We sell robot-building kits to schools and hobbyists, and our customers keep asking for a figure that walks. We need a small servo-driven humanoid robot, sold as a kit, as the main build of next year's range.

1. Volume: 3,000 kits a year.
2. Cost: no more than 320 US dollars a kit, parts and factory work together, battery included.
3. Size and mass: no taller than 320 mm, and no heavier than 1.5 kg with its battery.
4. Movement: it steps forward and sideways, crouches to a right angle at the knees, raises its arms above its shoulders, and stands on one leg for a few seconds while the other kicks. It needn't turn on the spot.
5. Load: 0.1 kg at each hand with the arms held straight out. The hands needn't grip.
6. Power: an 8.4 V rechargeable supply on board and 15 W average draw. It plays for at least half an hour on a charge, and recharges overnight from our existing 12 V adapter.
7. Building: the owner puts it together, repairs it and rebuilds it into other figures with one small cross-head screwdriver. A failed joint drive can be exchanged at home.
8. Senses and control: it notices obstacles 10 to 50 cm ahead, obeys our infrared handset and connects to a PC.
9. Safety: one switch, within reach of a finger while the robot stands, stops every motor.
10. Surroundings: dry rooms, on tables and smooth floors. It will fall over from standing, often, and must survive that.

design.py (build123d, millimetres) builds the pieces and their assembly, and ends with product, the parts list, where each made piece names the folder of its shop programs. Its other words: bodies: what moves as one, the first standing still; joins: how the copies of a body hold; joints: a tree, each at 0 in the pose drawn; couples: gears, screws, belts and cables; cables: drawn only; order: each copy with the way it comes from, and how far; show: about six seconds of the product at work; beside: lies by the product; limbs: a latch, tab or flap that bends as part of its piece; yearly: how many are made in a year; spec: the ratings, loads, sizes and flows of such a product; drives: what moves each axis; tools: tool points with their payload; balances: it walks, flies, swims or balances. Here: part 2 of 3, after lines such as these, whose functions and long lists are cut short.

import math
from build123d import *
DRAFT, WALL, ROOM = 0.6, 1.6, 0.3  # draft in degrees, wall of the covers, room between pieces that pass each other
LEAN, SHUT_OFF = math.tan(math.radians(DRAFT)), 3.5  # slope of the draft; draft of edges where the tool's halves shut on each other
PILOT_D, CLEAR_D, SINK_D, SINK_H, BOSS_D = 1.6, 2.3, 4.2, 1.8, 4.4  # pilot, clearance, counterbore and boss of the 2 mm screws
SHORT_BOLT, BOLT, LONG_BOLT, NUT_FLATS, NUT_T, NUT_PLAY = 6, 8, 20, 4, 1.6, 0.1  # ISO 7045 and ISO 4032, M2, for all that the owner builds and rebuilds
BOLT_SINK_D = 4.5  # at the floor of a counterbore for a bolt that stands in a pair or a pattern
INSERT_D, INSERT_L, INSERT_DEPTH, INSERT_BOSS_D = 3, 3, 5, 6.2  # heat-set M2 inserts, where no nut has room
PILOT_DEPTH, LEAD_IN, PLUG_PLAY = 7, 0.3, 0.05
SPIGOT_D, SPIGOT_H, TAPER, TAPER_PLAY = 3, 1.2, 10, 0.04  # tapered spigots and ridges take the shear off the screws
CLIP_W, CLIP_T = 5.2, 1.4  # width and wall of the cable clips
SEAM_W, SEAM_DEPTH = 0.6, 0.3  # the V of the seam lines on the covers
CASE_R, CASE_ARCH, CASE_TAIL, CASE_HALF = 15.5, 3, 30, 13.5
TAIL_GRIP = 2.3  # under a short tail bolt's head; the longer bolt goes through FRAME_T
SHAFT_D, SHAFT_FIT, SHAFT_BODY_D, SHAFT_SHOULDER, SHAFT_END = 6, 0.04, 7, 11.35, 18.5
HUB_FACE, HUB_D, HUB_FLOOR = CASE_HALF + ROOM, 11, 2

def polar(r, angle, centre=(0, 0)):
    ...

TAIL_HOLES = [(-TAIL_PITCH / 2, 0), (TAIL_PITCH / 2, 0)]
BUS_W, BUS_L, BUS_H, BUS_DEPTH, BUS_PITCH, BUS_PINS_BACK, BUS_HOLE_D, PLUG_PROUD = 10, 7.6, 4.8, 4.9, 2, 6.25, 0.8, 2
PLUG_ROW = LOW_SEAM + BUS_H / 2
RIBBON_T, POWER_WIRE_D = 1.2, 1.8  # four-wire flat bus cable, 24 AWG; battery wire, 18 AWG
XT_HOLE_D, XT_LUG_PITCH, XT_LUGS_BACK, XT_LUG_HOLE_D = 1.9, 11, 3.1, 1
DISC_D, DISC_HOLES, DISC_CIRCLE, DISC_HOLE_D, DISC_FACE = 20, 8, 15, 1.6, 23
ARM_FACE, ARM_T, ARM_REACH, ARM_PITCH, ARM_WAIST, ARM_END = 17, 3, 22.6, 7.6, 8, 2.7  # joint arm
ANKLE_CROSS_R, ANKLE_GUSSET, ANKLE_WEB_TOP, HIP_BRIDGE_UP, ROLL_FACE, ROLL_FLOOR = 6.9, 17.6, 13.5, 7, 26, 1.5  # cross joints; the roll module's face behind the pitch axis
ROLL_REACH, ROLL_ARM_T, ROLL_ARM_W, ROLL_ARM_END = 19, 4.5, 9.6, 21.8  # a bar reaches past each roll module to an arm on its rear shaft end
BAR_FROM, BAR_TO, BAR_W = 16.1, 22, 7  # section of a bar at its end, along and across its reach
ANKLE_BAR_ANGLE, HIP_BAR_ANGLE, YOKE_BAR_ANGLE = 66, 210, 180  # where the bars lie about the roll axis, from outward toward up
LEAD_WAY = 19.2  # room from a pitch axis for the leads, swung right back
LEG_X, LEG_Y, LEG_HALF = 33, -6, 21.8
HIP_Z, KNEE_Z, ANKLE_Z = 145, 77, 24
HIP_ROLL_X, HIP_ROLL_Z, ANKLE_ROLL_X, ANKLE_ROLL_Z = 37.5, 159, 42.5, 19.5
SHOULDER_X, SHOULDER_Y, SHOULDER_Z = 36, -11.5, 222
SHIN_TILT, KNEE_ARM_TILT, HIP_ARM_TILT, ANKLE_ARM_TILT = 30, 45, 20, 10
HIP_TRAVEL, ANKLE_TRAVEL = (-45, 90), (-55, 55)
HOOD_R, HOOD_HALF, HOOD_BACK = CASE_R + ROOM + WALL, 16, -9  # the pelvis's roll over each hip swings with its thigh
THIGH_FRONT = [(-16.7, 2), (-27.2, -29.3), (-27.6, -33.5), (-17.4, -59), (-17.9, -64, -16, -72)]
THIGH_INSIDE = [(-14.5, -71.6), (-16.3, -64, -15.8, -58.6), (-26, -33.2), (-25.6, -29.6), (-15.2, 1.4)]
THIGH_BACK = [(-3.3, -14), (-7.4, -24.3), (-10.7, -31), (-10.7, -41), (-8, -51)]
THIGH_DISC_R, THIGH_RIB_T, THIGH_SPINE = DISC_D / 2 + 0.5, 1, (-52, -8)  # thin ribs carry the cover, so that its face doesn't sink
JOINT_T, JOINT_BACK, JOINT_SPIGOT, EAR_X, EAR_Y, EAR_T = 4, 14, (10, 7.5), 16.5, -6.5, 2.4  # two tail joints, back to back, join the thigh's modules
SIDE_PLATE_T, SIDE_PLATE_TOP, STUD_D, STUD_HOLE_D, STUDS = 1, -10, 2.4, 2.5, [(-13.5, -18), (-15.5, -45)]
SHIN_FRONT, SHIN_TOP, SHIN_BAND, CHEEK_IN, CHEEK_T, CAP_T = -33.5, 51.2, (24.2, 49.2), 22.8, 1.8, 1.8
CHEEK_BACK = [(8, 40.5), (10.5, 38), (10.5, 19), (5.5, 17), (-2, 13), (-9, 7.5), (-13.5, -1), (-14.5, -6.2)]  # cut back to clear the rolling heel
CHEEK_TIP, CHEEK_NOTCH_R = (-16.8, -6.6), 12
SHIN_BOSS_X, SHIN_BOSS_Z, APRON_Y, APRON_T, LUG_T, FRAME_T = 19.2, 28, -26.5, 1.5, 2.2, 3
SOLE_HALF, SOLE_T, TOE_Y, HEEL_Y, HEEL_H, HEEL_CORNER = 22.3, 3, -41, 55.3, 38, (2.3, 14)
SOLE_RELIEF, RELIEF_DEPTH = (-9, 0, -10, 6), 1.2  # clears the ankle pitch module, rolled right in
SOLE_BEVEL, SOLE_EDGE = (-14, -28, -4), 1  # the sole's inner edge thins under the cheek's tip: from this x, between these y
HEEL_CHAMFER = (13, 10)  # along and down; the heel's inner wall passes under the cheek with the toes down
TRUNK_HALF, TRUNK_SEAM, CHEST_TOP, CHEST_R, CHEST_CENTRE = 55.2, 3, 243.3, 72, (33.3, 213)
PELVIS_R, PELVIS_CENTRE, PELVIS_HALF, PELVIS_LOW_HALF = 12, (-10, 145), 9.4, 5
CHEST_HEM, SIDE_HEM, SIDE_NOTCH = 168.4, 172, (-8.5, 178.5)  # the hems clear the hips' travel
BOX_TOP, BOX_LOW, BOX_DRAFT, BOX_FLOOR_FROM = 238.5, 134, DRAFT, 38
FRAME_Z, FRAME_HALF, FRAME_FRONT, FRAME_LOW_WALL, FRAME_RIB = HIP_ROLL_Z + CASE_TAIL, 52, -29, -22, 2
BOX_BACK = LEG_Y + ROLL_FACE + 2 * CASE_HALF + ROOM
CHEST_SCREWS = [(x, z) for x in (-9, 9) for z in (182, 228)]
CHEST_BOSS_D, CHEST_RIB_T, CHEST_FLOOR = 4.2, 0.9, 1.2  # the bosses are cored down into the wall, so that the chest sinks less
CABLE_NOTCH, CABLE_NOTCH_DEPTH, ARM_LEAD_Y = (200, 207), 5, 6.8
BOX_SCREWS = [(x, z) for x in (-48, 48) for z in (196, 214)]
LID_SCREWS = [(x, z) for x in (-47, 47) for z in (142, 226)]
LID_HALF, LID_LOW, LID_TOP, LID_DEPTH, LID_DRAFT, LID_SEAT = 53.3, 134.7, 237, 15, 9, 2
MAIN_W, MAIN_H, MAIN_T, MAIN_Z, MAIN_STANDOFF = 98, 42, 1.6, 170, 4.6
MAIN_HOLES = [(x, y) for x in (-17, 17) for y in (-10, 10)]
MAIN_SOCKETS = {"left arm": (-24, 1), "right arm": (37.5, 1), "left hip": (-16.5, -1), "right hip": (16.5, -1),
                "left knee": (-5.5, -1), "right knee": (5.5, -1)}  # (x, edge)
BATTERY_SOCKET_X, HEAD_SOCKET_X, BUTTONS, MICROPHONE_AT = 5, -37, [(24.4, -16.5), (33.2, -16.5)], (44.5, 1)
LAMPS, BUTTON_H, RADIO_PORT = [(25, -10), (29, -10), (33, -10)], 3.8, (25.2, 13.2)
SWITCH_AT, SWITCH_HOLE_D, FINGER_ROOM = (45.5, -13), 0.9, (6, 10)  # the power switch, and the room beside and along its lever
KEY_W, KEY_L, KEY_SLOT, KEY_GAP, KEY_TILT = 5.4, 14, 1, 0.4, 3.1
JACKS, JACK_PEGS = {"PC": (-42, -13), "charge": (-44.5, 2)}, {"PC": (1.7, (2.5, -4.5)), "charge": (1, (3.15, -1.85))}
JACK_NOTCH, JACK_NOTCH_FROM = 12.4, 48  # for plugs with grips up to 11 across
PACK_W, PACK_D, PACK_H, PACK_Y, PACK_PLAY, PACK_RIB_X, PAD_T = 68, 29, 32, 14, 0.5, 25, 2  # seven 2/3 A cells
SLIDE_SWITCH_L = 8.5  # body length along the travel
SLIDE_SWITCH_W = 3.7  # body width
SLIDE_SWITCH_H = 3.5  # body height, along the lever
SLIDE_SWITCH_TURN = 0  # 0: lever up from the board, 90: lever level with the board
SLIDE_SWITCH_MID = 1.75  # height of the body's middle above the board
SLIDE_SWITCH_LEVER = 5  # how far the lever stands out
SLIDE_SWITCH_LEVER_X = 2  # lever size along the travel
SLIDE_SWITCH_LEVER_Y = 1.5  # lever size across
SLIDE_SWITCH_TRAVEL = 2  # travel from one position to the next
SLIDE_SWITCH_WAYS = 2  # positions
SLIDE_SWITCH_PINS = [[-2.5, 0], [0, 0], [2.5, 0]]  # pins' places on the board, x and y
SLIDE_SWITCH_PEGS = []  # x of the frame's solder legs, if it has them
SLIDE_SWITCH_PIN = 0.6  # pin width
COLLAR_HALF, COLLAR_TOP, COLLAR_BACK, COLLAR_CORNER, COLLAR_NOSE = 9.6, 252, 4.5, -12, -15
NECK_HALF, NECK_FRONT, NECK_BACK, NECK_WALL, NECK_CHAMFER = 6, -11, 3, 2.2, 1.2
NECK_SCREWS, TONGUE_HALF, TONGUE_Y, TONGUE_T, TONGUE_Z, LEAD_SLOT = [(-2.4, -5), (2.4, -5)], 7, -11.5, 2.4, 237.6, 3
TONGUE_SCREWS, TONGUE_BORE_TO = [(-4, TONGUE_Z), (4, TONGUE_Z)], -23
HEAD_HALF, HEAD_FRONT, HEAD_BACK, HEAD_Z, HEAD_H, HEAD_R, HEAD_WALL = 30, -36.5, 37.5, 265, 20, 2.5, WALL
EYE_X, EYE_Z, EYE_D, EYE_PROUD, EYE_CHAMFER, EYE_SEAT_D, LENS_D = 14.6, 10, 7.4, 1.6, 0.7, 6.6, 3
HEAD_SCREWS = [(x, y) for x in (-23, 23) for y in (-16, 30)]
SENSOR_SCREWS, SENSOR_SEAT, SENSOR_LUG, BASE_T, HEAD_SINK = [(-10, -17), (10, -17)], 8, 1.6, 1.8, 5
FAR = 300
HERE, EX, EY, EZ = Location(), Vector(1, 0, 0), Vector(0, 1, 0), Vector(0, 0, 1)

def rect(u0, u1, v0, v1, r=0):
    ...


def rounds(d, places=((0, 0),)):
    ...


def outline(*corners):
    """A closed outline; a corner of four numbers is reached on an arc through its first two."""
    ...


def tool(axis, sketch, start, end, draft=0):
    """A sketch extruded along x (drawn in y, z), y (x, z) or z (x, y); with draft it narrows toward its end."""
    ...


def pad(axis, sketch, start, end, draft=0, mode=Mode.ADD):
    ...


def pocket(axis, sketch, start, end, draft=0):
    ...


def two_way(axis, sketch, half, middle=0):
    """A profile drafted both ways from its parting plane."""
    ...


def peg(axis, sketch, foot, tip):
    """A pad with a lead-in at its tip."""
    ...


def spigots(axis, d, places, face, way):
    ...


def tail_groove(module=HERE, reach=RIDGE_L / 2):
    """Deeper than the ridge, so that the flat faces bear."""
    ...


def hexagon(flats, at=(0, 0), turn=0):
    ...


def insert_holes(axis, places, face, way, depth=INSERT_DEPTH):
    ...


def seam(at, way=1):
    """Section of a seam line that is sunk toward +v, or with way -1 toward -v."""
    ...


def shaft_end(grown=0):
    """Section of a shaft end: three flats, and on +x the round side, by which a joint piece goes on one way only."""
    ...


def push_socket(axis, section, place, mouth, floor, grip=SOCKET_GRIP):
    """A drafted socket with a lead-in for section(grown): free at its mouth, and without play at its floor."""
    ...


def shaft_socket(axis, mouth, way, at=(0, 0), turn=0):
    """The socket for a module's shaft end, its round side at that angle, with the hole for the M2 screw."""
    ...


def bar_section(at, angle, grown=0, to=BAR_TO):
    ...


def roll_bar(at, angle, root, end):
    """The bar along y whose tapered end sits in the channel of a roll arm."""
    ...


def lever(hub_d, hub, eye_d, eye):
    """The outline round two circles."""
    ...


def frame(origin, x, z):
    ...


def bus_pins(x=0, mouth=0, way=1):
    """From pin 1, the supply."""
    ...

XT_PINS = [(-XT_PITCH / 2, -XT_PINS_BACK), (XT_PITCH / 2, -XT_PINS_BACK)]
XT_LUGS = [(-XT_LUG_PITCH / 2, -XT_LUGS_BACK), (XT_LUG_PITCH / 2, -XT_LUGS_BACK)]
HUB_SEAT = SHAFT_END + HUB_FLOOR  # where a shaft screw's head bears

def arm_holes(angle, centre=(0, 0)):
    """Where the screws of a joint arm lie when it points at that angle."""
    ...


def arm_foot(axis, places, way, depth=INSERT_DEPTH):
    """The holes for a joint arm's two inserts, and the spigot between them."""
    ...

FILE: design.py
def make_roll_arm():
    """Ties the rear end of a roll shaft to the bar of its cross or yoke; it fits either way up."""
    with BuildPart() as arm:
        pad("z", lever(HUB_D, (0, 0), ROLL_ARM_W, (ROLL_ARM_END, 0)) & rounds(2 * ROLL_ARM_END), 0, ROLL_ARM_T, DRAFT)
        pocket("z", rounds(CLEAR_D, [(ROLL_REACH, 0)]), 0, ROLL_ARM_T)
        for face, way in ((0, 1), (ROLL_ARM_T, -1)):
            push_socket("z", shaft_end, HERE, face, ROLL_ARM_T / 2, 0)
            pocket("z", bar_section((0, 0), 0, TAPER_PLAY / 2, BAR_TO + 1), face, face + way * SPIGOT_H, TAPER)
    return arm.part


ROLL_HUB, ROLL_BACK = ROLL_FACE - ROOM, ROLL_FACE + 2 * CASE_HALF + ROOM
ROLL_SEAT = ROLL_FACE + CASE_HALF - SHAFT_END - ROLL_FLOOR  # the roll screw's head bears here
ANKLE_OFFSET, HIP_OFFSET = (ANKLE_ROLL_X - LEG_X, ANKLE_ROLL_Z - ANKLE_Z), (HIP_ROLL_X - LEG_X, HIP_ROLL_Z - HIP_Z)


def roll_fork(at, angle):
    """A cross's hold on both ends of the roll shaft: its own socket, and the bar that carries the roll arm."""
    roll_bar(at, angle, ROLL_HUB - 0.5, ROLL_BACK)
    shaft_socket("y", ROLL_HUB, -1, at, angle)
    pocket("y", rounds(SINK_D + 0.2, [at]), ROLL_SEAT, 0)


def swung_back(facing, reach):
    """All in front of a pitch module's back, when that faces at this angle from +y toward +z."""
    return tool("x", Rot(0, 0, facing) * rect(-FAR / 3, reach, -FAR / 3, FAR / 3), -FAR, FAR)


def ankle_flute():
    """The coring in the inner cheek, in (y, z)."""
    return rect(HUB_D / 2 + 0.5, ROLL_SEAT + 2, -3.4, 3.4, 1)


ANKLE_ARM_HOLES, ANKLE_INSERT_DEPTH = arm_holes(ANKLE_ARM_TILT), INSERT_L + 0.8


def make_ankle_cross_left():
    """Forks both the pitch shaft (x), with a joint arm, and the roll shaft (y), with a roll arm."""
    r, outer, side = ANKLE_CROSS_R, -HUB_SEAT - 0.6, CASE_HALF + ROOM
    top, over_arm = ANKLE_WEB_TOP, ANKLE_ARM_HOLES[1][1] + ARM_END + 0.8
    with BuildPart() as cross:
        bridge = outline((outer, -r), (ARM_FACE, -r), (ARM_FACE, top), (side - 0.5, top), (3, r), (outer, r)) + rounds(HUB_D, [ANKLE_OFFSET])
        pad("y", bridge, ROLL_HUB, ROLL_SEAT, DRAFT)
        add(swung_back(SHIN_TILT + ANKLE_TRAVEL[0], CASE_R + 0.7), mode=Mode.SUBTRACT)
        pocket("y", rect(-12.5, -6, 2 - r, 3, 1) + rect(-4, 3, 2 - r, 3, 1), ROLL_SEAT, ROLL_HUB - 2.8, 1)
        add(tool("y", rect(outer, -ARM_FACE, -r, r), ROLL_HUB, -r, DRAFT) & tool("x", rect(0, FAR, -FAR, FAR) + rounds(2 * r - 0.6), -FAR, FAR))
        pad("x", rounds(HUB_D) + rect(0, ROLL_HUB - 1, -HUB_D / 2, HUB_D / 2), -ARM_FACE - 1, -HUB_FACE, 1)
        pocket("x", ankle_flute(), outer, -ARM_FACE, 1)
        # the gusset beside the pitch module, with the joint arm's flat foot, and the bar's root above that arm
        add(tool("y", rect(side - 0.1, FAR, -r, top), ROLL_HUB, ANKLE_GUSSET, DRAFT)
            & tool("x", outline((ROLL_HUB, -r), (ROLL_SEAT, -r), (ANKLE_GUSSET, over_arm - 2), (ROLL_SEAT, top), (ROLL_HUB, top)), 0, ARM_FACE))
        pad("y", bar_section(ANKLE_OFFSET, ANKLE_BAR_ANGLE) & rect(side, FAR, over_arm, FAR), ROLL_HUB, ROLL_SEAT + 2, 1)
        roll_fork(ANKLE_OFFSET, ANKLE_BAR_ANGLE)
        shaft_socket("x", -HUB_FACE, -1, turn=ANKLE_ARM_TILT)
        pocket("x", rounds(SINK_D + 0.2), outer, -HUB_SEAT)
        arm_foot("x", ANKLE_ARM_HOLES, 1, ANKLE_INSERT_DEPTH)
    return cross.part


def make_ankle_cross_right():
    return mirror(make_ankle_cross_left(), Plane.YZ)


HIP_PLATE = (ARM_FACE + 2, LEG_HALF + 0.4)


def hip_lead_way():
    """The notch under the bridge, which lets the hip pitch module's leads by, and the room before the bridge's middle."""
    return (swung_back(-HIP_TRAVEL[0], LEAD_WAY) & tool("y", rect(-10.2, 11.2, -3, 7.6), 0, ROLL_FACE, DRAFT)
            ) + tool("y", rect(-10.2, HIP_PLATE[0] - 0.1, 7, HIP_OFFSET[1] + HIP_BRIDGE_UP + 1), 0, ROLL_SEAT - 0.3, DRAFT)


def hip_flutes():
    """Corings in the back of the bridge, each side of the roll socket."""
    (roll_x, roll_z), rib = HIP_OFFSET, arm_holes(HIP_ARM_TILT)[1][1]
    return (rect(-6, roll_x - 4.6, rib - 2, rib + 2, 1) + rect(roll_x + 4.6, HIP_PLATE[0] - 0.8, rib - 2, roll_z + 2.5, 1)
            + rect(13.2, HIP_PLATE[0] - 0.8, 2.5, rib - 3.8, 1))


def make_hip_cross_left():
    """Forks both the pitch shaft (x), with a joint arm, and the roll shaft (y), with a roll arm; its outer plate closes the side of the pelvis."""
    r, (inside, outside), (roll_x, roll_z) = DISC_D / 2, HIP_PLATE, HIP_OFFSET
    (lower, upper), top = arm_holes(HIP_ARM_TILT), roll_z + HIP_BRIDGE_UP
    front, nose, rib, half = ROLL_SEAT + 1.4, upper[0] - 3.4, upper[1], 3.4
    with BuildPart() as cross:
        pad("x", outline((0, -r), (ROLL_HUB, BOX_LOW - HIP_Z), (ROLL_HUB, top), (15.5, top), (15.5, 6.5), (5, 6.5), (0, r), (-r, 0, 0, -r)), inside, outside, DRAFT)
        pad("x", rounds(HUB_D), inside, HUB_FACE, 1)
        pad("x", outline((ROLL_HUB, -0.8), (ROLL_HUB, top), (front, top), (front, rib + half), (nose + 1.5, rib + half), (nose, rib + half - 1.5),
                         (nose, rib - half + 1.5), (lower[0] - half, lower[1] - 0.8), (23.2, -0.8)), inside, -ARM_FACE, DRAFT)
        pad("x", rect(ROLL_SEAT - 0.3, front + 1, rib, roll_z + 4.5), inside, roll_x - 4.5, DRAFT)  # floor of the roll socket
        pocket("y", outline((-4, top), (-ARM_FACE, top), (-ARM_FACE, rib + half)), 0, ROLL_HUB)  # clears the trunk, rolled in
        add(hip_lead_way(), mode=Mode.SUBTRACT)
        pocket("y", hip_flutes(), ROLL_HUB, front + 1.2, 2)
        roll_fork(HIP_OFFSET, HIP_BAR_ANGLE)
        shaft_socket("x", HUB_FACE, 1, turn=HIP_ARM_TILT)
        pocket("x", rounds(SINK_D + 0.3), outside, HUB_SEAT)
        arm_foot("x", [lower, upper], -1)
    return cross.part


def make_hip_cross_right():
    return mirror(make_hip_cross_left(), Plane.YZ)


def hood_point(r, y):
    return y, math.sqrt(r * r - y * y) - CASE_ARCH


def thigh_behind():
    """All that lies behind the back edge of the thigh's side walls."""
    r, knee = THIGH_DISC_R, (0, KNEE_Z - HIP_Z)
    return outline((HOOD_BACK, FAR), (HOOD_BACK, math.sqrt(r * r - HOOD_BACK ** 2)), (-r, 0, *polar(r, 236)), *THIGH_BACK,
                   polar(r, 125, knee), (*polar(r, 170, knee), *polar(r, 195, knee)), THIGH_FRONT[-1][2:], (THIGH_FRONT[-1][2], -FAR), (FAR, -FAR), (FAR, FAR))


def thigh_width(half):
    return tool("y", rect(-half, half, -100, 100), 0, -40, DRAFT)


def thigh_hood():
    """The middle of the hood reaches back over the hip module."""
    return tool("y", rect(-HOOD_HALF, HOOD_HALF, 0, 30), -12, 0, SHUT_OFF)


def thigh_room():
    r, (low_y, low_z) = HOOD_R - WALL, THIGH_INSIDE[0]
    profile = outline((low_y, low_z - 5), *THIGH_INSIDE, (*hood_point(r, -10), *hood_point(r, -1)), (0, hood_point(r, -1)[1] + 0.1), (0, low_z - 5))
    return tool("x", profile, -FAR, FAR) & thigh_width(LEG_HALF - WALL)


HIP_PITCH = frame((0, 0, 0), -EZ, EX)
EARS = [(-EAR_X, EAR_Y), (EAR_X, EAR_Y)]
EAR_FROM, EAR_FACE = EAR_X - (NUT_FLATS + NUT_PLAY) / 2, -CASE_TAIL - JOINT_T - EAR_T  # the tail joints' rebates, and the face on which the cover hangs


def thigh_ribs():
    """Two ears that are bolted under the tail joints, and a spine that leans on the modules."""
    tip, top = EAR_Y + 2.6, EAR_FACE - PLUG_PLAY
    ribs = [tool("y", rect(-THIGH_RIB_T / 2, THIGH_RIB_T / 2, *THIGH_SPINE), -CASE_R, -30, -DRAFT)]
    for way in (-1, 1):
        plan = outline((0, -FAR), (way * (LEG_HALF - 1), -FAR), (way * (LEG_HALF - 1), -13), (way * (LEG_HALF - 2.4), tip), (0, tip))
        slab = tool("y", rect(way * (EAR_FROM + ROOM), way * LEG_HALF, top - THIGH_RIB_T, top), tip, -30, -DRAFT)
        ribs.append(slab & tool("z", plan, -FAR, FAR))
    return ribs


def make_thigh_front_left():
    profile = tool("x", outline(hood_point(HOOD_R, -1), (*hood_point(HOOD_R, -11), *THIGH_FRONT[0]), *THIGH_FRONT[1:], (-1, THIGH_FRONT[-1][3])), -FAR, FAR)
    with BuildPart() as thigh:
        add(profile & thigh_width(LEG_HALF))
        add(thigh_room(), mode=Mode.SUBTRACT)
        add(tool("x", thigh_behind(), -FAR, FAR) - thigh_hood(), mode=Mode.SUBTRACT)
        add([rib & Pos(0, WALL / 2) * profile for rib in thigh_ribs()])
        pocket("x", Pos(*THIGH_FRONT[0]) * Rot(0, 0, -90) * seam((0, 0)), -FAR, FAR)  # where the thigh meets the pelvis's roll
        pocket("z", rounds(CLEAR_D, EARS), EAR_FACE + 1, EAR_FACE - 2)
        pocket("x", rounds(STUD_HOLE_D, STUDS), HOOD_HALF, FAR)
    return thigh.part


def make_thigh_front_right():
    return mirror(make_thigh_front_left(), Plane.YZ)


def make_thigh_plate_left():
    """The grey plate on the thigh's outer side; x from that side."""
    with BuildPart() as plate:
        pad("x", outline((-9.5, SIDE_PLATE_TOP), (-20.5, SIDE_PLATE_TOP), *THIGH_FRONT[1:4], (-10, -58), *THIGH_BACK[::-1]), 0, SIDE_PLATE_T)
        pad("x", rounds(STUD_D, STUDS), 0, -2)
        chamfer(plate.edges().group_by(Axis.X)[0], LEAD_IN)
    return plate.part


def make_thigh_plate_right():
    return mirror(make_thigh_plate_left(), Plane.YZ)


TAIL_EARS, JOINT_FACE = [(y, x) for x, y in EARS], CASE_TAIL + JOINT_T
KNEE_CLIP_Y = CASE_R + ROOM + RIBBON_T / 2


def make_tail_joint():
    """Is bolted to a thigh module's tail, and by its ears to its twin, whose spigot it takes; in that module's frame."""
    top, (spigot_y, spigot_z) = JOINT_FACE, JOINT_SPIGOT
    side = [(-CASE_R, CASE_HALF), (EAR_Y - 5, CASE_HALF), (EAR_Y - 3, 19.6), (EAR_Y + 2.5, 19.6), (EAR_Y + 5, CASE_HALF), (JOINT_BACK, CASE_HALF - 1)]
    with BuildPart() as joint:
        pad("x", outline(*side, *[(y, -z) for y, z in reversed(side)]), top, CASE_TAIL, DRAFT)
        pocket("x", rect(-12.5, 6, 4.2, 10.5, 1.5) + rect(-12.5, 6, -4.2, -10.5, 1.5), top, CASE_TAIL + 2, 1)
        pocket("x", rect(-FAR, FAR, EAR_FROM, FAR) + rect(-FAR, FAR, -EAR_FROM, -FAR), CASE_TAIL, top - EAR_T)  # these keep the nuts from turning
        tail_groove()
        spigots("x", SPIGOT_D, [(spigot_y, spigot_z)], top, 1)
        pocket("x", rounds(SPIGOT_D + TAPER_PLAY, [(spigot_y, -spigot_z)]), top, top - SPIGOT_H - ROOM, TAPER)
        # clip for the lead that feeds the knee
        low, high, back = PLUG_ROW - CLIP_W / 2, PLUG_ROW + CLIP_W / 2, KNEE_CLIP_Y + RIBBON_T / 2
        pad("x", rect(JOINT_BACK - 1, back + CLIP_T, low - CLIP_T, high + CLIP_T, 0.9) - rect(back - RIBBON_T, back, low, high)
            - rect(back - RIBBON_T, FAR, PLUG_ROW - RIBBON_T / 2, PLUG_ROW + RIBBON_T / 2), top, top - 3)
        pocket("x", rounds(CLEAR_D, TAIL_HOLES + TAIL_EARS), CASE_TAIL, top)
        pocket("x", rounds(BOLT_SINK_D, TAIL_HOLES), top, CASE_TAIL + TAIL_GRIP)
    return joint.part


def in_shin(y, z):
    """A place in the shin, from the ankle axis, in the frame of the tilted ankle pitch module."""
    sin, cos = math.sin(math.radians(SHIN_TILT)), math.cos(math.radians(SHIN_TILT))
    return z * cos - y * sin, y * cos + z * sin


KNEE_UP = KNEE_Z - ANKLE_Z
KNEE_ARM_HOLES = [in_shin(*hole) for hole in arm_holes(-90 - KNEE_ARM_TILT, (0, KNEE_UP))]
LUG_Y, SHIN_HALF, SHIN_CHANNEL = APRON_Y + APRON_T, LEG_HALF - 0.1, 5.4
SHIN_SCREWS = [(-SHIN_BOSS_X, SHIN_BOSS_Z), (SHIN_BOSS_X, SHIN_BOSS_Z)]


def shin_channel():
    """The driver's way in to the tail screws."""
    return rect(-12, 12, -SHIN_CHANNEL / 2, SHIN_CHANNEL / 2)


def shin_seat():
    """The flat on which the module's tail stands."""
    return rect(-14, CASE_R - 2.5, -CASE_HALF, CASE_HALF)


def make_shin_frame():
    """Carries the ankle pitch module and the knee arms; its front shows below the shin front. In that module's frame."""
    face, inside, top = -CASE_R - ROOM - 2, -CASE_R - ROOM, CASE_TAIL + FRAME_T
    (_, y0), (x1, y1) = sorted(KNEE_ARM_HOLES)
    with BuildPart() as frame:
        add(two_way("z", outline((1, inside), (2, face), (36.4, face), in_shin(SHIN_FRONT + 1.9, SHIN_BAND[0] - 0.4), (top, inside), (top, -7),
                                 (CASE_TAIL, -7), (CASE_TAIL, inside)), SHIN_HALF))
        add(two_way("z", outline(*[in_shin(y, z) for y, z in ((LUG_Y, 21), (LUG_Y + LUG_T, 22.3), (LUG_Y + LUG_T, SHIN_BOSS_Z + 3.5), (LUG_Y, SHIN_BOSS_Z + 3.5))]), SHIN_HALF))
        add(two_way("z", outline((CASE_TAIL, -8), (top, -8), (top, y0 - 1.4), (x1 + 1.2, y1 - 2.4), (x1 + 2.6, y1 - 0.6), (x1 + 2, y1 + 1.8),
                                 (top, y0 + 3.2), (top, CASE_R - 2), (CASE_TAIL, CASE_R - 2)), ARM_FACE))
        add(two_way("z", rounds(INSERT_BOSS_D + 0.2, KNEE_ARM_HOLES), ARM_FACE))
        pad("x", shin_seat(), CASE_TAIL + 1, CASE_TAIL)
        tail_groove()
        pocket("x", shin_channel(), FAR / 5, top, DRAFT)
        pocket("x", rounds(CLEAR_D, TAIL_HOLES), CASE_TAIL - 1, top)
        slot = outline(*[in_shin(LUG_Y + y, SHIN_BOSS_Z + z * CLEAR_D / 2) for y, z in ((-1, -1), (4, -1), (4, 1), (-1, 1))])
        for way in (-1, 1):
            arm_foot("z", KNEE_ARM_HOLES, way)
            pocket("z", rounds(INSERT_D - 0.3, KNEE_ARM_HOLES), way * (ARM_FACE - INSERT_DEPTH), way * (ARM_FACE - 2 * INSERT_DEPTH), 1)
            pocket("z", slot, way * (SHIN_BOSS_X - CLEAR_D / 2), way * FAR)
    return frame.part


def cheek_back():
    """The cheek's edge from the top, round the knee disc and the ankle disc, to its tip."""
    knee = (0, KNEE_UP)
    return [polar(CHEEK_NOTCH_R, 189.5, knee), (*polar(CHEEK_NOTCH_R, 225, knee), *polar(CHEEK_NOTCH_R, 266, knee)), *CHEEK_BACK, CHEEK_TIP]


def shin_room():
    return tool("y", rect(-CHEEK_IN, CHEEK_IN, -100, 100), 14, SHIN_FRONT + WALL, DRAFT)


def make_shin_front():
    """Front band and both cheeks; from the ankle axis."""
    low, high = SHIN_BAND
    out, front_half = CHEEK_IN + CHEEK_T, CHEEK_IN + CHEEK_T - (14 - SHIN_FRONT) * LEAN
    with BuildPart() as shin:
        pad("x", outline((SHIN_FRONT, low), (SHIN_FRONT, SHIN_TOP - 1), (SHIN_FRONT + 1, SHIN_TOP), *cheek_back()), -FAR, FAR)
        plan = [(front_half - 1.2, SHIN_FRONT), (front_half, SHIN_FRONT + 1.2), (out, 14)]
        pad("z", outline(*plan, *[(-x, y) for x, y in reversed(plan)]), -FAR, FAR, mode=Mode.INTERSECT)
        add(shin_room(), mode=Mode.SUBTRACT)
        inside = front_half - CHEEK_T + WALL * LEAN
        pocket("y", rect(-inside, inside, high, FAR) + rect(-inside, inside, low, -FAR), SHIN_FRONT, SHIN_FRONT + WALL)
        for way in (-1, 1):
            boss = (way * SHIN_BOSS_X, SHIN_BOSS_Z)
            pad("y", rounds(INSERT_BOSS_D - 0.2, [boss]) + rect(boss[0], way * (CHEEK_IN + 0.6), SHIN_BOSS_Z - 1.8, SHIN_BOSS_Z + 1.8), SHIN_FRONT + 1, APRON_Y, DRAFT)
            insert_holes("y", [boss], APRON_Y, -1, APRON_Y - SHIN_FRONT - WALL)
            pocket("z", seam((way * (inside - SEAM_W), SHIN_FRONT)), low - 1, high + 1)  # between band and cheek
    return shin.part


def make_knee_cap():
    """The shin's dark top; its apron is clamped by the shin front's screws. From the ankle axis."""
    under, back = SHIN_TOP - CAP_T, -HOOD_R
    with BuildPart() as cap:
        pad("y", rect(-SHIN_HALF - 0.2, SHIN_HALF + 0.2, under - 0.1, SHIN_TOP + 0.1), APRON_Y, SHIN_FRONT, DRAFT)
        pad("y", rect(-SHIN_HALF - 0.2, SHIN_HALF + 0.2, under - 0.1, SHIN_TOP + 0.1), APRON_Y, back, DRAFT)
        pocket("x", outline((SHIN_FRONT, SHIN_TOP - 0.8), (SHIN_FRONT + 1, SHIN_TOP + 0.2), (SHIN_FRONT, SHIN_TOP + 0.2)), -FAR, FAR)
        pad("y", rect(-SHIN_HALF - 0.2, SHIN_HALF + 0.2, SHIN_BOSS_Z - 3, under), APRON_Y, LUG_Y)
        pad("y", rounds(BOSS_D, SHIN_SCREWS), LUG_Y, LUG_Y + (SHIN_BOSS_X - BOSS_D / 2) * LEAN)  # meet the drafted lugs of the shin frame
        pocket("y", rounds(CLEAR_D, SHIN_SCREWS), APRON_Y, back)
    return cap.part


def ankle_roll_place(s):
    return frame((s * ANKLE_OFFSET[0], ROLL_FACE + CASE_HALF, ANKLE_ROLL_Z), (-s, 0, -LEAN), EY * s)


FOOT_WALL_X = ANKLE_OFFSET[0] - CASE_TAIL
FOOT_HOLES = [(ROLL_FACE + CASE_HALF, ANKLE_ROLL_Z - CASE_TAIL * LEAN + y) for y, _ in TAIL_HOLES]


def make_foot_left():
    """Sole and heel; the ankle roll module lies in the heel and leans with the draft of its inner wall."""
    (corner_x, corner_y), back = HEEL_CORNER, ROLL_FACE + 2 * CASE_HALF + 0.1
    inner, seat = -SOLE_HALF - 1, FOOT_WALL_X + (ANKLE_ROLL_Z - SOLE_T) * LEAN
    with BuildPart() as foot:
        pad("z", outline((-SOLE_HALF, TOE_Y), (SOLE_HALF, TOE_Y), (SOLE_HALF, HEEL_Y - corner_y), (SOLE_HALF - corner_x, HEEL_Y), (inner, HEEL_Y),
                         (inner, ROLL_FACE), (-SOLE_HALF, ROLL_FACE - 4)), 0, SOLE_T)
        pad("z", outline((inner, ROLL_FACE), (seat, ROLL_FACE), (seat, back), (SOLE_HALF - corner_x, back), (SOLE_HALF - corner_x, HEEL_Y), (inner, HEEL_Y)), SOLE_T, HEEL_H, DRAFT)
        slot_x, r = ANKLE_OFFSET[0], HUB_D / 2 + 0.7  # the back wall gives way to the roll arm
        pocket("y", outline((slot_x - r - 0.5, HEEL_H), (slot_x - r, ANKLE_ROLL_Z), (*polar(r, 225, (slot_x, ANKLE_ROLL_Z)), slot_x, ANKLE_ROLL_Z - r),
                            (SOLE_HALF, ANKLE_ROLL_Z - r), (SOLE_HALF, HEEL_H)), back, HEEL_Y)
        tail_groove(ankle_roll_place(1), HEEL_H - ANKLE_ROLL_Z + 1)
        pocket("x", outline((ROLL_FACE, HEEL_H - HEEL_CHAMFER[1]), (ROLL_FACE + HEEL_CHAMFER[0], HEEL_H), (ROLL_FACE, HEEL_H)), -FAR, 0)
        pocket("z", rect(*SOLE_RELIEF, 2), SOLE_T, SOLE_T - RELIEF_DEPTH, 20)
        (bevel_x, bevel_from, bevel_to), run_out = SOLE_BEVEL, 3
        add(tool("y", outline((bevel_x, SOLE_T), (-SOLE_HALF, SOLE_T), (-SOLE_HALF, SOLE_EDGE), (2 - SOLE_HALF, SOLE_EDGE)), -FAR, FAR)
            & tool("x", outline((bevel_from - run_out, SOLE_T), (bevel_from, SOLE_EDGE), (bevel_to, SOLE_EDGE), (bevel_to + run_out, SOLE_T)), -FAR, FAR), mode=Mode.SUBTRACT)
        for x in (-14, -4, 5):  # ribs under the module
            pad("z", rect(x - 0.9, x + 0.9, ROLL_FACE, back + 0.5), SOLE_T, ANKLE_ROLL_Z - CASE_R - (slot_x - x) * LEAN - 0.03, 1)
        pocket("x", rounds(CLEAR_D, FOOT_HOLES), -FAR, seat + 1)
        add(ankle_roll_place(1) * tool("x", rounds(BOLT_SINK_D, TAIL_HOLES), CASE_TAIL + TAIL_GRIP, FAR), mode=Mode.SUBTRACT)
    return foot.part


def make_foot_right():
    return mirror(make_foot_left(), Plane.YZ)


# ---------------------------------------------------------------- trunk

def chest_point(z, inset=0):
    return CHEST_CENTRE[0] - math.sqrt((CHEST_R - inset) ** 2 - (z - CHEST_CENTRE[1]) ** 2), z

def chest_body(inset=0):
    """The chest, run on below its hem, or with an inset the room inside it."""
    back, top, low = TRUNK_SEAM, CHEST_TOP + 2, PELVIS_CENTRE[1] + 5
    profile = outline((back, top), chest_point(top, inset), (*chest_point(CHEST_CENTRE[1], inset), *chest_point(low, inset)), (back, low))
    return tool("x", profile, -FAR, FAR) & tool("y", rect(inset - TRUNK_HALF, TRUNK_HALF - inset, 0, CHEST_TOP + (back - COLLAR_NOSE) * LEAN - inset), back, -45, DRAFT)


def pelvis_body(inset=0):
    """The fixed middle of the pelvis, between the hips: a scoop under the chest's hem, or with an inset the room inside it."""
    r, high, low = PELVIS_R - inset, PELVIS_HALF - inset, PELVIS_LOW_HALF - inset
    under, up = PELVIS_CENTRE[1] - r, CHEST_HEM + 1 + inset
    crease = chest_point(PELVIS_CENTRE[1] + r - 0.1, inset)
    profile = outline((TRUNK_SEAM, up), chest_point(up, inset), (*chest_point(CHEST_HEM - 3, inset), *crease), polar(r, 105, PELVIS_CENTRE),
                      (PELVIS_CENTRE[0] - r, PELVIS_CENTRE[1], PELVIS_CENTRE[0] - 1, under), (TRUNK_SEAM, under - 0.3))
    side = [(high, up + 1), (high, HIP_ROLL_Z + 1), (low + 0.7, HIP_Z - 5), (low, under - 1)]
    return tool("x", profile, -FAR, FAR) & tool("y", outline(*side, *[(-x, z) for x, z in reversed(side)]), TRUNK_SEAM, -45, DRAFT)


def shoulder_slot():
    """Open to the back, so that the chest comes off with the arms in place; in (y, z)."""
    r, flare = HUB_D / 2 + 0.5, (TRUNK_SEAM + 1 - SHOULDER_Y) * math.tan(math.radians(SHUT_OFF))
    return outline((TRUNK_SEAM + 1, SHOULDER_Z + r + flare), (SHOULDER_Y, SHOULDER_Z + r), (SHOULDER_Y - r, SHOULDER_Z, SHOULDER_Y, SHOULDER_Z - r),
                   (TRUNK_SEAM + 1, SHOULDER_Z - r - flare))


def over_pelvis():
    """All behind the chest's front and above the scoop's edge, which falls toward the back."""
    y = chest_point(CHEST_HEM)[0]
    return tool("x", outline((y, CHEST_HEM), (TRUNK_SEAM + 1, CHEST_HEM - 1.6), (TRUNK_SEAM + 1, FAR), (y, FAR)), -FAR, FAR)


def chest_hem():
    """What is left open under the chest for the hips, in (y, z)."""
    (notch_y, notch_z), (hem_y, _) = SIDE_NOTCH, chest_point(CHEST_HEM)
    return outline((hem_y, CHEST_HEM), (hem_y + 2.6, SIDE_HEM - 0.3), (notch_y, SIDE_HEM), (notch_y + 0.2, notch_z - 1.5), (notch_y + 1.7, notch_z),
                   (TRUNK_SEAM + 1, notch_z + 0.2), (TRUNK_SEAM + 1, 0), (hem_y, 0))


FRAME_TOP, FRAME_WALL_T = FRAME_Z + FRAME_T, 3.2


def frame_wall(z):
    """Front and back face of the frame's drafted wall at that height; above the plate it stands close behind the chest."""
    front, thinner = FRAME_FRONT if z > FRAME_Z else FRAME_LOW_WALL, max(z - FRAME_TOP, FRAME_Z - z) * LEAN
    return front + thinner, front + FRAME_WALL_T - thinner


def chest_seat(z):
    """Where the face of a chest boss, with its insert, meets the frame's drafted wall."""
    return min(frame_wall(z + way * INSERT_BOSS_D / 2)[0] for way in (-1, 1))


def make_chest_cover():
    with BuildPart() as chest:
        add(chest_body())
        add(chest_body(WALL), mode=Mode.SUBTRACT)
        pocket("x", chest_hem(), -FAR, FAR)
        add(pelvis_body() - pelvis_body(WALL) - (chest_body(WALL) & over_pelvis()))
        for x, z in CHEST_SCREWS:
            add(tool("y", rounds(INSERT_BOSS_D, [(x, z)]), chest_seat(z), -40, -DRAFT) & chest_body(WALL / 2))
        for x, z in TONGUE_SCREWS:  # long bosses, each tied to the top by a thin rib, and open below as far as the pilot
            add(tool("y", hexagon(CHEST_BOSS_D, (x, z)), TONGUE_Y, -40, -DRAFT) & chest_body(WALL / 2))
            add(tool("y", rect(x - CHEST_RIB_T / 2, x + CHEST_RIB_T / 2, z, CHEST_TOP), TONGUE_Y - ROOM, -40, -DRAFT) & chest_body(WALL / 2))
            pocket("y", rounds(CLEAR_D + 0.1, [(x, z)]) + rect(x - 1, x + 1, z - 3, z) + rect(x - 3, x + 3, z - 3, z - 1.4), TONGUE_Y, TONGUE_BORE_TO, DRAFT)
        for at, d, mouth in [(at, INSERT_D - 0.3, chest_seat(at[1])) for at in CHEST_SCREWS] + [(at, PILOT_D + 0.1, TONGUE_BORE_TO) for at in TONGUE_SCREWS]:
            add(tool("y", rounds(d, [at]), mouth, -40, DRAFT) & chest_body(CHEST_FLOOR), mode=Mode.SUBTRACT)
        for x, z in CHEST_SCREWS:
            insert_holes("y", [(x, z)], chest_seat(z), -1)
        pocket("y", rect(-TONGUE_HALF - 0.3, TONGUE_HALF + 0.3, CHEST_TOP - 3, FAR), TRUNK_SEAM, TONGUE_Y, DRAFT)
        pocket("x", shoulder_slot(), -FAR, FAR)
    return chest.part


ROLL_Y = LEG_Y + ROLL_FACE + CASE_HALF
SHOULDER_HOLES = [(way * SHOULDER_X, SHOULDER_Y + y) for way in (-1, 1) for y, _ in TAIL_HOLES]
HIP_HOLES = [(way * HIP_ROLL_X + x, ROLL_Y) for way in (-1, 1) for x, _ in TAIL_HOLES]
PACK_Z = FRAME_TOP + 2


def hip_roll_place(s):
    return frame((s * HIP_ROLL_X, ROLL_Y, HIP_ROLL_Z), EZ, -EY * s)


def shoulder_place(s):
    return frame((s * SHOULDER_X, SHOULDER_Y, SHOULDER_Z), -EZ, EX)


def post_corings():
    """Between the two inserts of each post."""
    (_, low), (post, high) = BOX_SCREWS[-2:]
    return Sketch() + [rect(x - INSERT_D / 2, x + INSERT_D / 2, low + INSERT_D + 0.2, high - INSERT_D - 0.2, 1) for x in (-post, post)]


def make_trunk_frame():
    """The shoulder modules stand on it, the hip roll modules hang under it; it carries chest, box and battery."""
    wall_back, pack, post = FRAME_FRONT + FRAME_WALL_T, PACK_W / 2 + PACK_PLAY, BOX_SCREWS[-1][0]
    with BuildPart() as frame:
        pad("z", rect(-FRAME_HALF, FRAME_HALF, FRAME_FRONT, BOX_BACK, 0.6), FRAME_Z, FRAME_TOP)
        pocket("z", rect(-11, 11, -14, 5, 3), FRAME_Z, FRAME_TOP)
        pad("z", rect(-15, 15, FRAME_FRONT, wall_back), FRAME_TOP, CHEST_SCREWS[1][1] + 4, DRAFT)
        pad("z", rect(-15, 15, FRAME_LOW_WALL, FRAME_LOW_WALL + FRAME_WALL_T), FRAME_Z, CHEST_SCREWS[0][1] - 4, DRAFT)
        pad("z", rect(-pack - FRAME_RIB, pack + FRAME_RIB, PACK_Y - FRAME_RIB, PACK_Y + 0.1), FRAME_TOP, PACK_Z + 14, DRAFT)
        for way in (-1, 1):
            add(tool("z", rect(way * 13.5, way * 16, FRAME_FRONT + 0.5, PACK_Y - 0.5), FRAME_TOP, 226, DRAFT)
                & tool("x", outline((-FAR, FRAME_Z), (-FAR, 224), (wall_back, 224), (PACK_Y - 14, 200), (FAR, 200), (FAR, FRAME_Z)), -FAR, FAR))
            # the battery's guides and rails end in ramps
            guide = [(pack, PACK_Y - 1), (pack, ROLL_Y - 9), (pack + 1.5, ROLL_Y - 5), (pack + 1.5 + FRAME_RIB, ROLL_Y - 5), (pack + FRAME_RIB, ROLL_Y - 9), (pack + FRAME_RIB, PACK_Y - 1)]
            pad("z", outline(*[(way * x, y) for x, y in guide]), FRAME_TOP, PACK_Z + 14, DRAFT)
            pad("x", outline((PACK_Y, FRAME_TOP), (BOX_BACK, FRAME_TOP), (BOX_BACK - 7, PACK_Z), (PACK_Y, PACK_Z)), way * 23, way * (23 + FRAME_RIB))
            # a fork that holds the arm's lead in line with its notch
            slot, fork = RIBBON_T / 2 + 0.05, RIBBON_T / 2 + CLIP_T + 0.5
            pad("z", rect(way * (FRAME_HALF - 2), way * FRAME_HALF, ARM_LEAD_Y - fork, ARM_LEAD_Y + fork), FRAME_TOP, CABLE_NOTCH[1], DRAFT)
            pocket("z", rect(way * (FRAME_HALF - 3), way * FAR, ARM_LEAD_Y - slot, ARM_LEAD_Y + slot), CABLE_NOTCH[1], CABLE_NOTCH[0] + 1, DRAFT)
            tail_groove(shoulder_place(way))
            tail_groove(hip_roll_place(way))
            pad("z", rect(way * (post - 3.2), way * (post + 3.2), BOX_BACK - 6.6, BOX_BACK), FRAME_TOP, BOX_SCREWS[-1][1] + 3.2, DRAFT)
            pad("z", rect(way * (pack + 1), way * (FRAME_HALF - 1), PACK_Y - FRAME_RIB, PACK_Y), FRAME_TOP, FRAME_TOP + 3)
        pocket("z", rounds(CLEAR_D, SHOULDER_HOLES + HIP_HOLES), FRAME_Z, FRAME_TOP)
        pocket("y", rounds(CLEAR_D, CHEST_SCREWS), FRAME_FRONT, 0)
        pad("y", rounds(INSERT_BOSS_D - 0.8, BOX_SCREWS), BOX_BACK - 1, BOX_BACK)  # flat seats on the drafted posts
        insert_holes("y", BOX_SCREWS, BOX_BACK, -1)
        pocket("y", post_corings(), BOX_BACK, BOX_BACK - INSERT_DEPTH, 1)
    return frame.part


BOX_OUT = BOX_BACK + WALL
MAIN_Y = BOX_OUT + MAIN_STANDOFF
MAIN_SCREWS = [(-x, MAIN_Z + y) for x, y in MAIN_HOLES]
PACK_ROOF = PACK_Z + PACK_H + PACK_PLAY
BOX_WINDOWS = [(-43.5, 43.5, FRAME_TOP, 221), (-38, 38, 215, PACK_ROOF), (1 - PACK_RIB_X, PACK_RIB_X - 1, 215, 233)]  # battery, cables


def hip_window():
    """Lets the roll arms swing in the box's back wall, and the legs' leads through."""
    r, low = HUB_D / 2 + 0.7, HIP_ROLL_Z - ROLL_ARM_END - 0.7
    half = [(HIP_ROLL_X + r, low), (HIP_ROLL_X + r, HIP_ROLL_Z + r), (HIP_ROLL_X - r + 1, HIP_ROLL_Z + r + 0.3), (HIP_ROLL_X - ROLL_ARM_END, HIP_ROLL_Z - 1.2)]
    return outline(*half, *[(-x, z) for x, z in reversed(half)])


def box_room():
    return tool("y", rect(WALL - TRUNK_HALF, TRUNK_HALF - WALL, BOX_LOW + WALL, BOX_TOP - WALL), TRUNK_SEAM, BOX_BACK, BOX_DRAFT)


def box_hem():
    """What is left open at the box's front for the hips, in (y, z)."""
    y = LEG_Y + ROLL_FACE + 0.5
    return outline((SIDE_NOTCH[0], SIDE_HEM + 0.3), (y, SIDE_HEM), (y, BOX_LOW - 1), (SIDE_NOTCH[0], BOX_LOW - 1))


def make_controller_box():
    notch_y, notch_z = SIDE_NOTCH
    with BuildPart() as box:
        pad("y", rect(-TRUNK_HALF, TRUNK_HALF, BOX_LOW, BOX_TOP), TRUNK_SEAM, BOX_OUT, BOX_DRAFT)
        add(box_room(), mode=Mode.SUBTRACT)
        for way in (-1, 1):  # tongues that fill the notches and slots in the chest's sides
            pad("y", rect(way * (TRUNK_HALF - WALL), way * TRUNK_HALF, SHOULDER_Z - HUB_D / 2 - 0.6, SHOULDER_Z + HUB_D / 2 + 0.6), TRUNK_SEAM, SHOULDER_Y + HUB_D / 2 + 0.8, DRAFT)
            pad("y", rect(way * (TRUNK_HALF - WALL), way * TRUNK_HALF, SIDE_HEM, notch_z - 0.3), TRUNK_SEAM, notch_y + 1.5, DRAFT)
        for x in (-PACK_RIB_X, PACK_RIB_X):  # ribs that keep the battery down in a handstand
            pad("y", rect(x - WALL / 2, x + WALL / 2, PACK_ROOF, BOX_TOP - 1.2), BOX_BACK, PACK_Y + 4, DRAFT)
        pocket("x", box_hem(), -FAR, FAR)
        pocket("y", rect(-49, 49, 0, BOX_LOW + 4), TRUNK_SEAM, BOX_FLOOR_FROM, BOX_DRAFT)
        pad("y", rounds(INSERT_BOSS_D, LID_SCREWS), BOX_BACK, BOX_OUT - INSERT_DEPTH, 1)
        pad("y", rounds(BOSS_D + 0.2, MAIN_SCREWS), BOX_BACK, BOX_BACK - 1, 1)
        pad("y", rounds(BOSS_D + 0.4, MAIN_SCREWS), BOX_OUT, MAIN_Y, 1)
        for window in BOX_WINDOWS:
            pocket("y", rect(*window, 2), BOX_OUT, BOX_BACK)
        pocket("y", hip_window(), BOX_OUT, BOX_BACK)
        pocket("y", rounds(CLEAR_D, BOX_SCREWS), BOX_OUT, BOX_BACK)
        pocket("y", rounds(PILOT_D, MAIN_SCREWS), MAIN_Y, BOX_BACK - 1)
        insert_holes("y", LID_SCREWS, BOX_OUT, -1)
        pocket("y", rect(-FAR, FAR, *CABLE_NOTCH), TRUNK_SEAM, TRUNK_SEAM + CABLE_NOTCH_DEPTH, 3)  # ways out for the arm cables
    return box.part


LID_OUT, PAD_Y, PAD_Z = BOX_OUT + LID_DEPTH, PACK_Y + PACK_D, PACK_Z + PACK_H / 2 + 4


def on_lid(at):
    """A place on the main board, seen through the lid."""
    return -at[0], MAIN_Z + at[1]


STEP_FACE, STEP_T = MAIN_Y + MAIN_T + SLIDE_SWITCH_H - ROOM, 1.3


def switch_step(grown=0):
    """A step in the lid's edge, wide enough for a fingertip; the power switch's whole lever stands out of it."""
    (x, z), (beside, along) = on_lid(SWITCH_AT), FINGER_ROOM
    return tool("y", rect(-LID_HALF - 5, x + beside + grown, z - along - grown, z + along + grown, 1 + grown), LID_OUT, STEP_FACE - grown, SHUT_OFF)


def lid_room():
    return tool("y", rect(WALL - LID_HALF, LID_HALF - WALL, LID_LOW + WALL, LID_TOP - WALL, 3), BOX_OUT, LID_OUT - WALL, LID_DRAFT) - switch_step(STEP_T)


def lid_posts():
    return rect(-17, -15, PAD_Z - 7, PAD_Z + 7) + rect(15, 17, PAD_Z - 7, PAD_Z + 7)


def jack_notches():
    return Sketch() + [rect(JACK_NOTCH_FROM, LID_HALF + 2, MAIN_Z + y - JACK_NOTCH / 2, MAIN_Z + y + JACK_NOTCH / 2) for _, y in JACKS.values()]


def make_lid():
    inside, wide, long = LID_OUT - WALL, SLIDE_SWITCH_W / 2 + 0.5, SLIDE_SWITCH_L / 2 + 0.5
    with BuildPart() as lid:
        pad("y", rect(-LID_HALF, LID_HALF, LID_LOW, LID_TOP, 4.6), BOX_OUT, LID_OUT, LID_DRAFT)
        add([lid_room(), switch_step()], mode=Mode.SUBTRACT)
        pad("y", rounds(SINK_D + 2.8, LID_SCREWS), inside, BOX_OUT, 1)
        pocket("y", rounds(BOLT_SINK_D, LID_SCREWS), BOX_OUT + LID_SEAT, LID_OUT, -DRAFT)
        pocket("y", rounds(CLEAR_D, LID_SCREWS), BOX_OUT, LID_OUT)
        pad("y", lid_posts(), inside, PAD_Y + PAD_T, DRAFT)
        for x, z in map(on_lid, BUTTONS):  # keys that spring, each with a plunger
            key = rect(x - KEY_W / 2, x + KEY_W / 2, z - KEY_L - KEY_W, z + KEY_W / 2, KEY_W / 2 - 0.5)
            slot = rect(x - KEY_W / 2 - KEY_SLOT, x + KEY_W / 2 + KEY_SLOT, z - KEY_L, z + KEY_W / 2 + KEY_SLOT, 0.4) - key
            pocket("y", slot, inside, LID_OUT)
            pad("y", rounds(2.6, [(x, z)]), inside, MAIN_Y + MAIN_T + BUTTON_H + KEY_GAP, 1)
        pocket("y", Pos(*on_lid(SWITCH_AT)) * rect(-wide, wide, -long, long, 0.5), STEP_FACE - STEP_T, LID_OUT)
        pocket("y", rounds(1.8, [on_lid(at) for at in [*LAMPS, MICROPHONE_AT]]), inside, LID_OUT)
        pocket("y", jack_notches(), BOX_OUT, LID_OUT, SHUT_OFF)
    return lid.part


def main_board_outline():
    return rect(-MAIN_W / 2, MAIN_W / 2, -MAIN_H / 2, MAIN_H / 2, 2)


BATTERY_PINS, BATTERY_LUGS = ([(BATTERY_SOCKET_X + x, MAIN_H / 2 + y) for x, y in legs] for legs in (XT_PINS, XT_LUGS))
SWITCH_PINS = [(SWITCH_AT[0], SWITCH_AT[1] + along) for along, _ in SLIDE_SWITCH_PINS]


def make_main_board():
    with BuildPart() as board:
        pad("z", main_board_outline(), 0, MAIN_T)
        pocket("z", rounds(2.2, MAIN_HOLES), 0, MAIN_T)
        pocket("z", rounds(BUS_HOLE_D, [pin for x, edge in MAIN_SOCKETS.values() for pin in bus_pins(x, edge * MAIN_H / 2, edge)]), 0, MAIN_T)
        pocket("z", rounds(XT_HOLE_D, BATTERY_PINS) + rounds(XT_LUG_HOLE_D, BATTERY_LUGS) + rounds(SWITCH_HOLE_D, SWITCH_PINS), 0, MAIN_T)
        for name, (d, reaches) in JACK_PEGS.items():
            pocket("z", rounds(d, [(JACKS[name][0] - reach, JACKS[name][1]) for reach in reaches]), 0, MAIN_T)
    return board.part


def make_slide_switch_body():
    run = SLIDE_SWITCH_TRAVEL * (SLIDE_SWITCH_WAYS - 1)
    with BuildPart() as body:
        with Locations(Location((0, 0, SLIDE_SWITCH_MID), (SLIDE_SWITCH_TURN, 0, 0))):
            Box(SLIDE_SWITCH_L - 0.4, SLIDE_SWITCH_W - 0.4, SLIDE_SWITCH_H)  # base
            with Locations((0, 0, 0.4)):
                Box(SLIDE_SWITCH_L, SLIDE_SWITCH_W, SLIDE_SWITCH_H - 0.8)  # steel frame folded round it
            with Locations((0, 0, SLIDE_SWITCH_H / 2)):
                Box(SLIDE_SWITCH_LEVER_X + run + 0.2, SLIDE_SWITCH_LEVER_Y + 0.2, 2, mode=Mode.SUBTRACT)
        with Locations(*[(x, y, -1.2) for x, y in SLIDE_SWITCH_PINS]):
            Box(SLIDE_SWITCH_PIN, 0.4, 4)
        for x in SLIDE_SWITCH_PEGS:
            with Locations((x, 0, -1)):
                Box(0.3, 1.1, 4)
    return body.part


def make_slide_switch_lever():
    with BuildPart() as lever:
        with Locations(Location((-SLIDE_SWITCH_TRAVEL * (SLIDE_SWITCH_WAYS - 1) / 2, 0, SLIDE_SWITCH_MID), (SLIDE_SWITCH_TURN, 0, 0))):
            with Locations((0, 0, SLIDE_SWITCH_H / 2 - 0.95)):
                Box(SLIDE_SWITCH_LEVER_X, SLIDE_SWITCH_LEVER_Y, SLIDE_SWITCH_LEVER + 0.95, align=(Align.CENTER, Align.CENTER, Align.MIN))
    return lever.part


def make_battery():
    with BuildPart() as pack:
        pad("y", rect(-PACK_W / 2, PACK_W / 2, 0, PACK_H, 8), 0, PACK_D)
    return pack.part


def make_battery_pad():
    with BuildPart() as foam:
        pad("y", rect(-20, 20, -9, 9), 0, PAD_T + 1)
    return foam.part


# ---------------------------------------------------------------- neck and head

def collar_plan(inset=0):
    half, corner = COLLAR_HALF - inset, COLLAR_CORNER + inset
    return outline((half, COLLAR_BACK - inset), (-half, COLLAR_BACK - inset), (-half, corner), (-half / 2, COLLAR_NOSE + 1 + inset, 0, COLLAR_NOSE + inset),
                   (half / 2, COLLAR_NOSE + 1 + inset, half, corner))


COLLAR_H, COLLAR_ROOF, NECK_H = COLLAR_TOP - CHEST_TOP, 2.4, HEAD_Z - COLLAR_TOP


def neck_bore(play=0):
    half = NECK_HALF - NECK_WALL - play
    return rect(-half, half, NECK_FRONT + NECK_WALL + play, NECK_BACK - NECK_WALL - play)


def make_neck_collar():
    """Stands on the chest at z = 0; its tongue plugs into the chest's slot and takes two screws."""
    roof, bolt = COLLAR_H - COLLAR_ROOF, TONGUE_Z - CHEST_TOP
    with BuildPart() as collar:
        pad("z", collar_plan(), 0, COLLAR_H, DRAFT)
        pocket("z", collar_plan(1.8) & (rect(-FAR, FAR, TONGUE_Y + TONGUE_T, FAR) + rect(-3, 3, -FAR, 0)), 0, roof, DRAFT)
        pocket("x", outline((COLLAR_BACK, 0), (COLLAR_BACK, (COLLAR_BACK - COLLAR_NOSE) * LEAN), (COLLAR_NOSE, 0)), -FAR, FAR)  # the chest's top has draft
        pad("z", rect(-TONGUE_HALF, TONGUE_HALF, TONGUE_Y - 0.1, TONGUE_Y + TONGUE_T + 0.1), roof, bolt - 3, DRAFT)
        pad("z", neck_bore(0.1) - rect(-FAR, FAR, NECK_SCREWS[0][1] - 2, NECK_SCREWS[0][1] + 2), COLLAR_H, COLLAR_H + 1)
        pocket("z", rounds(CLEAR_D, NECK_SCREWS), roof, FAR)
        pocket("z", rect(-LEAD_SLOT / 2 - 0.1, LEAD_SLOT / 2 + 0.1, -2.6, FAR), COLLAR_H + 1, 0, DRAFT)
        pocket("y", rounds(CLEAR_D, [(x, bolt) for x, _ in TONGUE_SCREWS]), TONGUE_Y - 1, 0)
        pocket("z", seam((0, COLLAR_NOSE)), 0, COLLAR_H, -DRAFT)  # the crease down its front
    return collar.part


def make_neck_block():
    with BuildPart() as neck:
        pad("z", rect(-NECK_HALF, NECK_HALF, NECK_FRONT, NECK_BACK), NECK_H, 0, DRAFT)
        chamfer(neck.edges().group_by(Axis.Z)[0], NECK_CHAMFER)
        pocket("z", neck_bore(-0.15), NECK_H, 0, DRAFT)
        pocket("z", rect(-LEAD_SLOT / 2 - 0.1, LEAD_SLOT / 2 + 0.1, 0, FAR), NECK_H, 0, DRAFT)
    return neck.part


def head_room(play=0):
    inset = HEAD_WALL + play
    return rect(inset - HEAD_HALF, HEAD_HALF - inset, HEAD_FRONT + inset, HEAD_BACK - inset, 1)


EYES = [(-EYE_X, EYE_Z), (EYE_X, EYE_Z)]


def make_head_shell():
    """Black, but clear to infrared, so that the remote receiver sees through it. Open below, z from the head's underside."""
    narrow, ceiling = HEAD_HALF - (HEAD_H - HEAD_R) * LEAN, HEAD_H - HEAD_WALL
    with BuildPart() as shell:
        with BuildSketch(mode=Mode.PRIVATE) as section:
            add(outline((-HEAD_HALF, 0), (HEAD_HALF, 0), (narrow, HEAD_H), (-narrow, HEAD_H)))
            fillet(section.vertices(), HEAD_R)
        pad("y", section.sketch, HEAD_FRONT, HEAD_BACK)
        ends = rect(-FAR, FAR, HEAD_FRONT, HEAD_BACK)
        add(tool("z", ends, HEAD_R, HEAD_H, DRAFT) + tool("z", ends, HEAD_R, 0, DRAFT), mode=Mode.INTERSECT)
        pocket("z", head_room(), 0, ceiling, DRAFT)
        pad("z", rounds(BOSS_D + 0.3, HEAD_SCREWS), ceiling, BASE_T + HEAD_SINK, 1)
        pocket("z", rounds(PILOT_D + 0.1, HEAD_SCREWS), BASE_T + HEAD_SINK, ceiling - 0.5, DRAFT)
        pocket("y", rounds(EYE_SEAT_D + 0.1, EYES), HEAD_FRONT - 1, HEAD_FRONT + HEAD_WALL + 1)
    return shell.part


def make_head_base():
    with BuildPart() as base:
        pad("z", head_room(0.15), 0, BASE_T)
        pad("z", rounds(SINK_D + 3, HEAD_SCREWS), BASE_T, BASE_T + HEAD_SINK, 1)
        pocket("z", rounds(SINK_D + 0.3, HEAD_SCREWS), 0, HEAD_SINK, 1)
        pocket("z", rounds(CLEAR_D, HEAD_SCREWS), 0, FAR)
        pad("z", rounds(BOSS_D + 0.2, SENSOR_SCREWS), BASE_T, SENSOR_SEAT, 1)
        pocket("z", rounds(PILOT_D, SENSOR_SCREWS), SENSOR_SEAT, SENSOR_SEAT - PILOT_DEPTH, DRAFT)
        pad("z", rect(-4.6, 4.6, NECK_SCREWS[0][1] - 2.2, NECK_SCREWS[0][1] + 2.2, 2), BASE_T, BASE_T + 4, 1)
        pad("z", neck_bore(0.05) & rect(-FAR, FAR, -FAR, -2), 0, -1)
        pocket("z", rounds(PILOT_D + 0.1, NECK_SCREWS), BASE_T + 4, -1, DRAFT)
        pocket("z", rect(-5.3, 5.3, -1.8, 4, 1), -1, FAR)  # passes the lead's plug
    return base.part


def make_eye_bezel():
    """A window with flat, polished faces, in front of one of the distance sensor's own lenses."""
    with BuildPart() as bezel:
        pad("z", rounds(EYE_D), 0, EYE_PROUD, 3)
        chamfer(bezel.edges().sort_by(Axis.Z)[-1], EYE_CHAMFER)
        peg("z", rounds(EYE_SEAT_D), 0, -HEAD_WALL)
        pocket("z", rounds(LENS_D + 0.06), EYE_PROUD, 0)
    return bezel.part


def make_eye_lens():
    """The pupil; flat on both faces and set in clear cement, it doesn't bend the beam."""
    with BuildPart() as lens:
        peg("z", rounds(LENS_D), EYE_PROUD + 0.9, 0)
        fillet(lens.edges().sort_by(Axis.Z)[-1], LEAD_IN)
    return lens.part


def make_distance_sensor():
    face = HEAD_FRONT + HEAD_WALL + 3
    with BuildPart() as sensor:
        pad("y", rect(-19, 19, EYE_Z - 5.5, EYE_Z + 5.5, 1), face, face + 9)
        pad("y", rounds(7, EYES) + rounds(4.5, [(0, EYE_Z)]), face, face - 2.4)  # emitter, detector, and the remote receiver between them
        pad("z", rect(-14, 14, face + 9, -13.5), SENSOR_SEAT, SENSOR_SEAT + SENSOR_LUG)
        pocket("z", rounds(CLEAR_D, SENSOR_SCREWS), 0, FAR)
    return sensor.part
